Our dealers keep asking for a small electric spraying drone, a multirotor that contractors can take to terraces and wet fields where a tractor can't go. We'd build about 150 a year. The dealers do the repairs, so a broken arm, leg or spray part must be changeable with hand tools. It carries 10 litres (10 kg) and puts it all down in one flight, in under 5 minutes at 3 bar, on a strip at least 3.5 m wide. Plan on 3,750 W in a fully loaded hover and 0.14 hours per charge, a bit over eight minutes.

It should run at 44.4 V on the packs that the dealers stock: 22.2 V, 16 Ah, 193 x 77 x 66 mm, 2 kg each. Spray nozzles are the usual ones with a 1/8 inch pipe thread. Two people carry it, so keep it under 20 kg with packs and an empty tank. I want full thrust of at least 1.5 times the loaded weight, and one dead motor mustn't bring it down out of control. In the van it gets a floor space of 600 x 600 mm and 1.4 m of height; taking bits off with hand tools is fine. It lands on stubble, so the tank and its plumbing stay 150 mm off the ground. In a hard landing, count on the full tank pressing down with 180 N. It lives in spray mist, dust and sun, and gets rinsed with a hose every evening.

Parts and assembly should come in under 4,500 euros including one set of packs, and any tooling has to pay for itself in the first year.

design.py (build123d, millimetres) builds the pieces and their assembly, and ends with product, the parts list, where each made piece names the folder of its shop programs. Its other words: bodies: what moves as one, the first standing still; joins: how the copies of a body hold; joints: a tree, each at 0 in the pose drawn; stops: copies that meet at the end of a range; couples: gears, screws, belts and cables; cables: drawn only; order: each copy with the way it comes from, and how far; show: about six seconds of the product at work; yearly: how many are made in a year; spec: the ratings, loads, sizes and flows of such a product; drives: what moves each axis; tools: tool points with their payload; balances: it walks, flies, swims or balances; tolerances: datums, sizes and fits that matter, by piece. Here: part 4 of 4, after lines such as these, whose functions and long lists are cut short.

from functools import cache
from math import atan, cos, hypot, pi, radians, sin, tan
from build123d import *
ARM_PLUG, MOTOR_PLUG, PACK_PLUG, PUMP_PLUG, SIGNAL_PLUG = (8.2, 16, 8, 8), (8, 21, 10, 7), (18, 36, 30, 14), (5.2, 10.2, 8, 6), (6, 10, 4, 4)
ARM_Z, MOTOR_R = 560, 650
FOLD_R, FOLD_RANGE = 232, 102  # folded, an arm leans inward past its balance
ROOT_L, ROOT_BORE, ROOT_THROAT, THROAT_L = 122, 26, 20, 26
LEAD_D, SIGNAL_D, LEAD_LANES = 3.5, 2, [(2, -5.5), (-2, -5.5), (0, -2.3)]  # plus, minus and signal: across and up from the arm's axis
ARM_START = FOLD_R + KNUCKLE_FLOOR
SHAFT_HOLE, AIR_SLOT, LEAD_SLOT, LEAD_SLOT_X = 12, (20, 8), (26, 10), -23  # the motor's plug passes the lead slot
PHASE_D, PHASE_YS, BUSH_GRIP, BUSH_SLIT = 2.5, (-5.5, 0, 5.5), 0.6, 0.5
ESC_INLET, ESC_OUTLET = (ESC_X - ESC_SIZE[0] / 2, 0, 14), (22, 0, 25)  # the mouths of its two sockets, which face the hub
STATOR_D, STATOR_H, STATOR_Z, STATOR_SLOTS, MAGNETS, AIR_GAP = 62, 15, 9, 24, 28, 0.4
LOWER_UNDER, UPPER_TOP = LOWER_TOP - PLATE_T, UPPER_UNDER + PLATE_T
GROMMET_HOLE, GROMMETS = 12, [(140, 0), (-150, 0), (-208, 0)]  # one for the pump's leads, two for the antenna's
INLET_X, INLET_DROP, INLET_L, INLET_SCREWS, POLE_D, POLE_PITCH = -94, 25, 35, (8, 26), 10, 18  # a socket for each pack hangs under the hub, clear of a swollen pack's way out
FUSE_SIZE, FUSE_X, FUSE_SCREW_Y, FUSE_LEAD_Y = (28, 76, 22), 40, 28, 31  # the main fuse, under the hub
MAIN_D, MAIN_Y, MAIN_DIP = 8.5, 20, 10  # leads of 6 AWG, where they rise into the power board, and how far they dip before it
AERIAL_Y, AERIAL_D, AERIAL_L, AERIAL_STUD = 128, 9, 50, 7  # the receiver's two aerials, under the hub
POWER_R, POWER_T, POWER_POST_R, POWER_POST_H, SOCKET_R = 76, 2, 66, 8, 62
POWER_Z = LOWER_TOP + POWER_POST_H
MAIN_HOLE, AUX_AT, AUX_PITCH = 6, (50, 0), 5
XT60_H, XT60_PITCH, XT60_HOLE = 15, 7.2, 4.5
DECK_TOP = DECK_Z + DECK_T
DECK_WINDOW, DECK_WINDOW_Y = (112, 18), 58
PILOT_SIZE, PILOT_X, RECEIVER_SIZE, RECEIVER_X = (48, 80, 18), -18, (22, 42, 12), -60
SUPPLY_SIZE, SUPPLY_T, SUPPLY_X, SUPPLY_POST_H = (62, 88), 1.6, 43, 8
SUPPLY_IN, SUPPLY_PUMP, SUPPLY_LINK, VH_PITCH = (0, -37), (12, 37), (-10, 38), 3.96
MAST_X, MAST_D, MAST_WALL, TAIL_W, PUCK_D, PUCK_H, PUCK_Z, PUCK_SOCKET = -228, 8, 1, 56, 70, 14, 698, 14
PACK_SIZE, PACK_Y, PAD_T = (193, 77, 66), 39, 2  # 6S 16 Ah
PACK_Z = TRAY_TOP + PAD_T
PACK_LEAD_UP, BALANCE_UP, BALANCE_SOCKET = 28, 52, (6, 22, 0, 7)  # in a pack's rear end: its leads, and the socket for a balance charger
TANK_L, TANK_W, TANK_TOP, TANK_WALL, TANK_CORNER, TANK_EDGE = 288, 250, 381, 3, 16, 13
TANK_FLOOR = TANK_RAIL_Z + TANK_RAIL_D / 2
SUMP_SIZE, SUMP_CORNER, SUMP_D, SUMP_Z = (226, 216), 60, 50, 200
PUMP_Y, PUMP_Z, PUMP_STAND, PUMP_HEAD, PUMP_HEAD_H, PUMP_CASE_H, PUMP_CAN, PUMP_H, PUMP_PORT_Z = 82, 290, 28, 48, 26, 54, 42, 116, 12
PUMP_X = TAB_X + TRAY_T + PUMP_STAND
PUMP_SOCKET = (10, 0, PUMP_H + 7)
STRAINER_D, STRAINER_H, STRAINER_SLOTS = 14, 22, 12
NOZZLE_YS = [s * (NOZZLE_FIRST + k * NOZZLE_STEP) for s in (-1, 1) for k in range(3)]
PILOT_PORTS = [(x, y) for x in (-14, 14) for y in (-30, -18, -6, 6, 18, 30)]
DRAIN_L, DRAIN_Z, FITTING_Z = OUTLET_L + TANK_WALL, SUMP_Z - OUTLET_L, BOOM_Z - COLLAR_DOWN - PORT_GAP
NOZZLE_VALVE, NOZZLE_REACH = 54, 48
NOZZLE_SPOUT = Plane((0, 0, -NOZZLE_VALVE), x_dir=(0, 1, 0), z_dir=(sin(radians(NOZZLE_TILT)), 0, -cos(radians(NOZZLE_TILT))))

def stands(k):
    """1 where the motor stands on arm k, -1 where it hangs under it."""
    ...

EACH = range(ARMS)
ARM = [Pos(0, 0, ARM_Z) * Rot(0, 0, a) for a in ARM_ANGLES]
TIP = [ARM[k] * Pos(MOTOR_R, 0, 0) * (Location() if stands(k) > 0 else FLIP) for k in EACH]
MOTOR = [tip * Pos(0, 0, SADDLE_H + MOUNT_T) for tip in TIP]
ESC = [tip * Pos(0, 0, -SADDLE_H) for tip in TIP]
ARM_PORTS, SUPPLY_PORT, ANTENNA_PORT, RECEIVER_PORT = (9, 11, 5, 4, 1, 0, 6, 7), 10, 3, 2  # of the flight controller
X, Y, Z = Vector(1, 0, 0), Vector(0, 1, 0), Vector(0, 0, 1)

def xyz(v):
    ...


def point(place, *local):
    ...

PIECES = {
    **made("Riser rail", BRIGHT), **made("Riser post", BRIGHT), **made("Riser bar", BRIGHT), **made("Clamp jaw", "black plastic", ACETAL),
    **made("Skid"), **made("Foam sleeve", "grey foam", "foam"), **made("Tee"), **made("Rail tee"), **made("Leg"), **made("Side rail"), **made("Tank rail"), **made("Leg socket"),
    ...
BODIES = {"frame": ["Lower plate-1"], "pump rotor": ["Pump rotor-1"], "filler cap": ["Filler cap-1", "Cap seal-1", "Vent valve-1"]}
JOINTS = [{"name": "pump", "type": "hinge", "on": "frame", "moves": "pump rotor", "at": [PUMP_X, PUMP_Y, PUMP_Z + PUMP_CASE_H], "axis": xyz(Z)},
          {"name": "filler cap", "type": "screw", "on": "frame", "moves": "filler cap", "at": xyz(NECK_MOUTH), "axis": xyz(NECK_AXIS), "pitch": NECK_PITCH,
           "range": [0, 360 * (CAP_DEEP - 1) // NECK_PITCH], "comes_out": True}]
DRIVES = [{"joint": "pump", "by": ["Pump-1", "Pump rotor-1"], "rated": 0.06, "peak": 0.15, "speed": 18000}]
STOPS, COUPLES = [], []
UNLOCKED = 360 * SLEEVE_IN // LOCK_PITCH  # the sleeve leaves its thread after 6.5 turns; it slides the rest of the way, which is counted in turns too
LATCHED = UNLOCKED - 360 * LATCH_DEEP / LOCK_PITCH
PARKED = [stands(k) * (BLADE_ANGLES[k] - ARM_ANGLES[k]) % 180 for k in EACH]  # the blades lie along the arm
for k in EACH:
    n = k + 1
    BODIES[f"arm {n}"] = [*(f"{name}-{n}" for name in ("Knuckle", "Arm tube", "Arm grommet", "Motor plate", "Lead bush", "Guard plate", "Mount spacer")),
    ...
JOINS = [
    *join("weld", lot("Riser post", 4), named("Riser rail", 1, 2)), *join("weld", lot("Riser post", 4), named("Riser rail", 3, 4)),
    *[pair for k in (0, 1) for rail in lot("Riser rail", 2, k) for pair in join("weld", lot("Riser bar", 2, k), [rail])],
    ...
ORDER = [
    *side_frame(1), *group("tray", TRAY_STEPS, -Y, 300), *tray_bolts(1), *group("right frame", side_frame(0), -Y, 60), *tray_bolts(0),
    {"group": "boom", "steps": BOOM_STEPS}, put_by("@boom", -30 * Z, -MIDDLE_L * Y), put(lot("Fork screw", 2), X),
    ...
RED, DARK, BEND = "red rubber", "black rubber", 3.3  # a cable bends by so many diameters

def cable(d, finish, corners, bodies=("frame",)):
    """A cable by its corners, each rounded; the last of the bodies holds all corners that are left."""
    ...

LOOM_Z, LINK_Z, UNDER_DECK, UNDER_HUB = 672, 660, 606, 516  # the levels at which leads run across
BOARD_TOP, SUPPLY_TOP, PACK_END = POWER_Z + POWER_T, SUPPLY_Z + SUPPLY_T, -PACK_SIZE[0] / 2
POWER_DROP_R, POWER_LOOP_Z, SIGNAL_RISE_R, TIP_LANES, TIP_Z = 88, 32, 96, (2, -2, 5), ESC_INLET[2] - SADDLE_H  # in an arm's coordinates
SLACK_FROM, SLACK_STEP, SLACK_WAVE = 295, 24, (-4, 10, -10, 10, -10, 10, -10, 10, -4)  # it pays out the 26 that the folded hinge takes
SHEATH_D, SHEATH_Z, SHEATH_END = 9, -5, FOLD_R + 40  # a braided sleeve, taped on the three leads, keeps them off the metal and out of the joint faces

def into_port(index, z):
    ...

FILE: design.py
def through_arm(k, lane, d, finish, start):
    """From its start in the hub through the bung and the hinge, in waves along the tube, and through the grommet to the speed controller's plug."""
    (y, z), side, twist = LEAD_LANES[lane], TIP_LANES[lane], 90 * (1 - stands(k))
    hub = start + [point(ARM[k], FOLD_R - THROAT_L, y, z)]
    tube = [(ARM_START + 12, y, z), (SHEATH_END + 4, y, z), *[(SLACK_FROM + i * SLACK_STEP, side, wave) for i, wave in enumerate(SLACK_WAVE)]]
    twisted = [point(ARM[k] * Rot(twist * i / 2, 0, 0), tube[-1][0] + (i + 1) * SLACK_STEP, side, TIP_Z) for i in range(3)]
    end = point(TIP[k], ESC_INLET[0] - ARM_PLUG[2], side, TIP_Z)
    return cable(d, finish, [*hub, *[point(ARM[k], *corner) for corner in tube], *twisted, end], ["frame"] * len(hub) + [f"arm {k + 1}"])


def arm_cables(k):
    """Two power leads and the signal lead of an arm, their sleeve in the hinge, and the motor's three phase leads."""
    arm, plug_top, leads = f"arm {k + 1}", BOARD_TOP + XT60_H + ARM_PLUG[2] - ARM_Z, []
    for lane, (s, finish) in enumerate(((1, RED), (-1, DARK))):
        pole, (y, z) = s * XT60_PITCH / 2, LEAD_LANES[lane]
        corners = (SOCKET_R, pole, plug_top), (SOCKET_R, pole, POWER_LOOP_Z), (POWER_DROP_R, y, POWER_LOOP_Z), (POWER_DROP_R, y, z)
        leads.append(through_arm(k, lane, LEAD_D, finish, [point(ARM[k], *corner) for corner in corners]))
    y, z = LEAD_LANES[2]
    leads.append(through_arm(k, 2, SIGNAL_D, DARK, [*into_port(ARM_PORTS[k], LOOM_Z)[::-1], *[point(ARM[k], SIGNAL_RISE_R, y, up) for up in (LOOM_Z - ARM_Z, z)]]))
    leads.append(cable(SHEATH_D, "black fabric", [point(ARM[k], r, 0, SHEATH_Z) for r in (FOLD_R - THROAT_L, SHEATH_END)], ["frame", arm]))
    x, _, z = ESC_OUTLET
    return leads + [cable(PHASE_D, DARK, [point(ESC[k], x - MOTOR_PLUG[2], y, z), point(ESC[k], LEAD_SLOT_X, y, z), point(MOTOR[k], LEAD_SLOT_X, y, STATOR_Z - 2.5)], [arm])
                    for y in PHASE_YS]


def pack_cables(side):
    """The pack on this side: its two leads loop up to its own plug. From its socket the inner pole rises into the power board, and the outer one goes to the main fuse."""
    level, plug, socket = LOWER_UNDER - INLET_DROP, INLET_X - PACK_PLUG[2], INLET_X + INLET_L
    loop, fuse, fuse_z, leads = plug - 35, FUSE_X - FUSE_SIZE[0] / 2, LOWER_UNDER - FUSE_SIZE[2] / 2, []
    for s, finish in ((1, RED), (-1, DARK)):
        y = side * PACK_Y + s * POLE_PITCH / 2
        onward = [(fuse - 12, side * FUSE_LEAD_Y, fuse_z), (fuse, side * FUSE_LEAD_Y, fuse_z)] if s == side else [(0, side * MAIN_Y, z) for z in (level - MAIN_DIP, POWER_Z)]
        leads += [cable(MAIN_D, finish, [(PACK_END, y, PACK_Z + PACK_LEAD_UP), (loop, y, PACK_Z + PACK_LEAD_UP), (loop, y, level), (plug, y, level)]),
                  cable(MAIN_D, finish, [(socket, y, level), (socket + 12, y, level), *onward])]
    return leads


def pole_cables(s, finish):
    """The plus (s = 1) or minus leads of the supply board and the pump."""
    aux, core, gate_x = (AUX_AT[0], AUX_AT[1] - s * AUX_PITCH / 2), s * VH_PITCH / 2, GROMMETS[0][0]
    in_x, out_x, level = SUPPLY_X + SUPPLY_IN[0] + core, SUPPLY_X + SUPPLY_PUMP[0] + core, UNDER_DECK - core
    plug = Vector(PUMP_X, PUMP_Y + core, PUMP_Z + PUMP_PLUG[2]) + PUMP_SOCKET
    return [cable(2, finish, [(*aux, BOARD_TOP), (*aux, level), (in_x, -DECK_WINDOW_Y, level), (in_x, -DECK_WINDOW_Y, LINK_Z),
                              (in_x, SUPPLY_IN[1], LINK_Z), (in_x, SUPPLY_IN[1], SUPPLY_TOP)]),
            cable(2, finish, [(out_x, SUPPLY_PUMP[1], SUPPLY_TOP), (out_x, SUPPLY_PUMP[1], LINK_Z), (gate_x, core, LINK_Z), (gate_x, core, UNDER_HUB), plug + 30 * Z, plug])]


LINK_AT, RECEIVER_AT = (SUPPLY_X + SUPPLY_LINK[0], SUPPLY_LINK[1]), (RECEIVER_X, PILOT_PORTS[RECEIVER_PORT][1])
COAX_Z = DECK_TOP + RECEIVER_SIZE[2] / 2

CABLES = [
    *[lead for k in EACH for lead in arm_cables(k)], *pack_cables(-1), *pack_cables(1), *pole_cables(1, RED), *pole_cables(-1, DARK),
    cable(3, DARK, [(*LINK_AT, SUPPLY_TOP), (*LINK_AT, LINK_Z), *into_port(SUPPLY_PORT, LINK_Z)]),
    cable(3, DARK, [(*GROMMETS[2], PUCK_Z), (*GROMMETS[2], UNDER_HUB), (*GROMMETS[1], UNDER_HUB), (*GROMMETS[1], LINK_Z), *into_port(ANTENNA_PORT, LINK_Z)]),
    cable(3, DARK, [(*RECEIVER_AT, DECK_TOP + RECEIVER_SIZE[2]), (*RECEIVER_AT, LINK_Z), *into_port(RECEIVER_PORT, LINK_Z)]),
    *[cable(1.4, DARK, [*[(RECEIVER_X, s * y, COAX_Z) for y in (RECEIVER_SIZE[1] / 2, RECEIVER_SIZE[1])], *[(0, s * AERIAL_Y, z) for z in (COAX_Z, LOWER_UNDER + AERIAL_STUD)]])
      for s in (-1, 1)],
]


def all_arms(joint, value):
    return {joint.format(k + 1): value(k) if callable(value) else value for k in EACH}


product = {
    "name": "Eight-rotor crop sprayer, 10 litres",
    "yearly": 150,
    "pieces": PIECES,
    "bodies": BODIES,
    "joins": JOINS,
    "joints": JOINTS,
    "stops": STOPS,
    "couples": COUPLES,
    "drives": DRIVES,
    "tools": [{"on": "Tank-1", "at": [0, 0, (TANK_FLOOR + TANK_TOP) / 2], "payload_kg": 10}],
    "balances": True,
    "tolerances": {"together": [["Arm root", "Knuckle"]]},  # with their joint faces clamped; the two are marked and stay a pair
    # 44.4 V rail: two 6S packs of 400 A, each on its own keyed anti-spark plug of 300 A; pulling either isolates the craft. The sockets' outer poles are joined in series
    #   through the 200 A main fuse, and their inner poles feed the power board, all by 6 AWG: 85 A in hover, and 8 x 32 = 256 A for seconds at the motors' peak torque.
    #   Each arm has a 40 A fuse and an XT60 on the board, 14 AWG to the keyed plug of its 60 A speed controller, and three phase leads from a second plug
    #   to its sensorless motor; there are no brakes. A branch of 18 AWG, through the power board's 10 A fuse, feeds the supply board.
    # Pump: on the same 44.4 V through its own 3 A fuse and the supply board's 100 V MOSFET, 0.7 A at rated and 1.7 A at peak torque, by the pair through the front grommet.
    # 5 V rail, 1 A: the supply board's converter, behind its own 1 A fuse, by the four-core link (5 V, ground, pump PWM, battery voltage) to the flight controller, which
    #   feeds the receiver (three cores) and the satellite antenna (six) by their leads and sends each speed controller its signal. The receiver listens by two aerials under the hub.
    # Failsafe: a lost link or a low battery stops the pump only; the craft hovers, flies home by satellite and lands, and its motors stop once it is on the ground.
    #   The disarm switch acts only on the ground; in the air nothing but the pilot's guarded emergency stop cuts the motors.
    "cables": CABLES,
    "order": ORDER,
    "show": [{"move": {**all_arms("rotor {}", lambda k: 6 * 360 + PARKED[k]), "pump": 4 * 360}, "seconds": 3, "steady": True},
             {"move": {**all_arms("lock {}.turn", UNLOCKED), "filler cap": 720}, "seconds": 0.8},
             {"move": all_arms("fold {}", FOLD_RANGE), "seconds": 1},
             {"move": all_arms("lock {}.turn", LATCHED), "seconds": 0.3},
             {"move": all_arms("lock {}.turn", UNLOCKED), "seconds": 0.3},
             {"move": all_arms("fold {}", 0), "seconds": 1},
             {"move": {**all_arms("lock {}.turn", 0), "filler cap": 0}, "seconds": 0.8}],
    "spec": {
        "grams": 16600,  # an estimate: 15.75 kg with batteries and an empty tank, and the riser frame with its jaws
        "volts": 44.4, "watts": 3750, "run_hours": 0.14,
        "flows": [{"of": "water", "bar": 3, "in": [0, 0, SUMP_Z + 2 * STRAINER_H],
                   "out": xyz(point(Pos(0, NOZZLE_YS[2], FITTING_Z) * NOZZLE_SPOUT.location, 0, 0, NOZZLE_REACH - 6))}],
        "loads": [{"on": "Tank-1", "newtons": 180, "way": [0, 0, -1]}, {"on": "Motor plate-1", "newtons": 62, "way": [0, 0, 1]},
                  {"in": "Boom-1", "bar": 4}, {"in": "Boom wing-1", "bar": 4}, {"in": "Tank-1", "bar": 0.035}],  # the liquid's head, and what opens the vent
    },
}
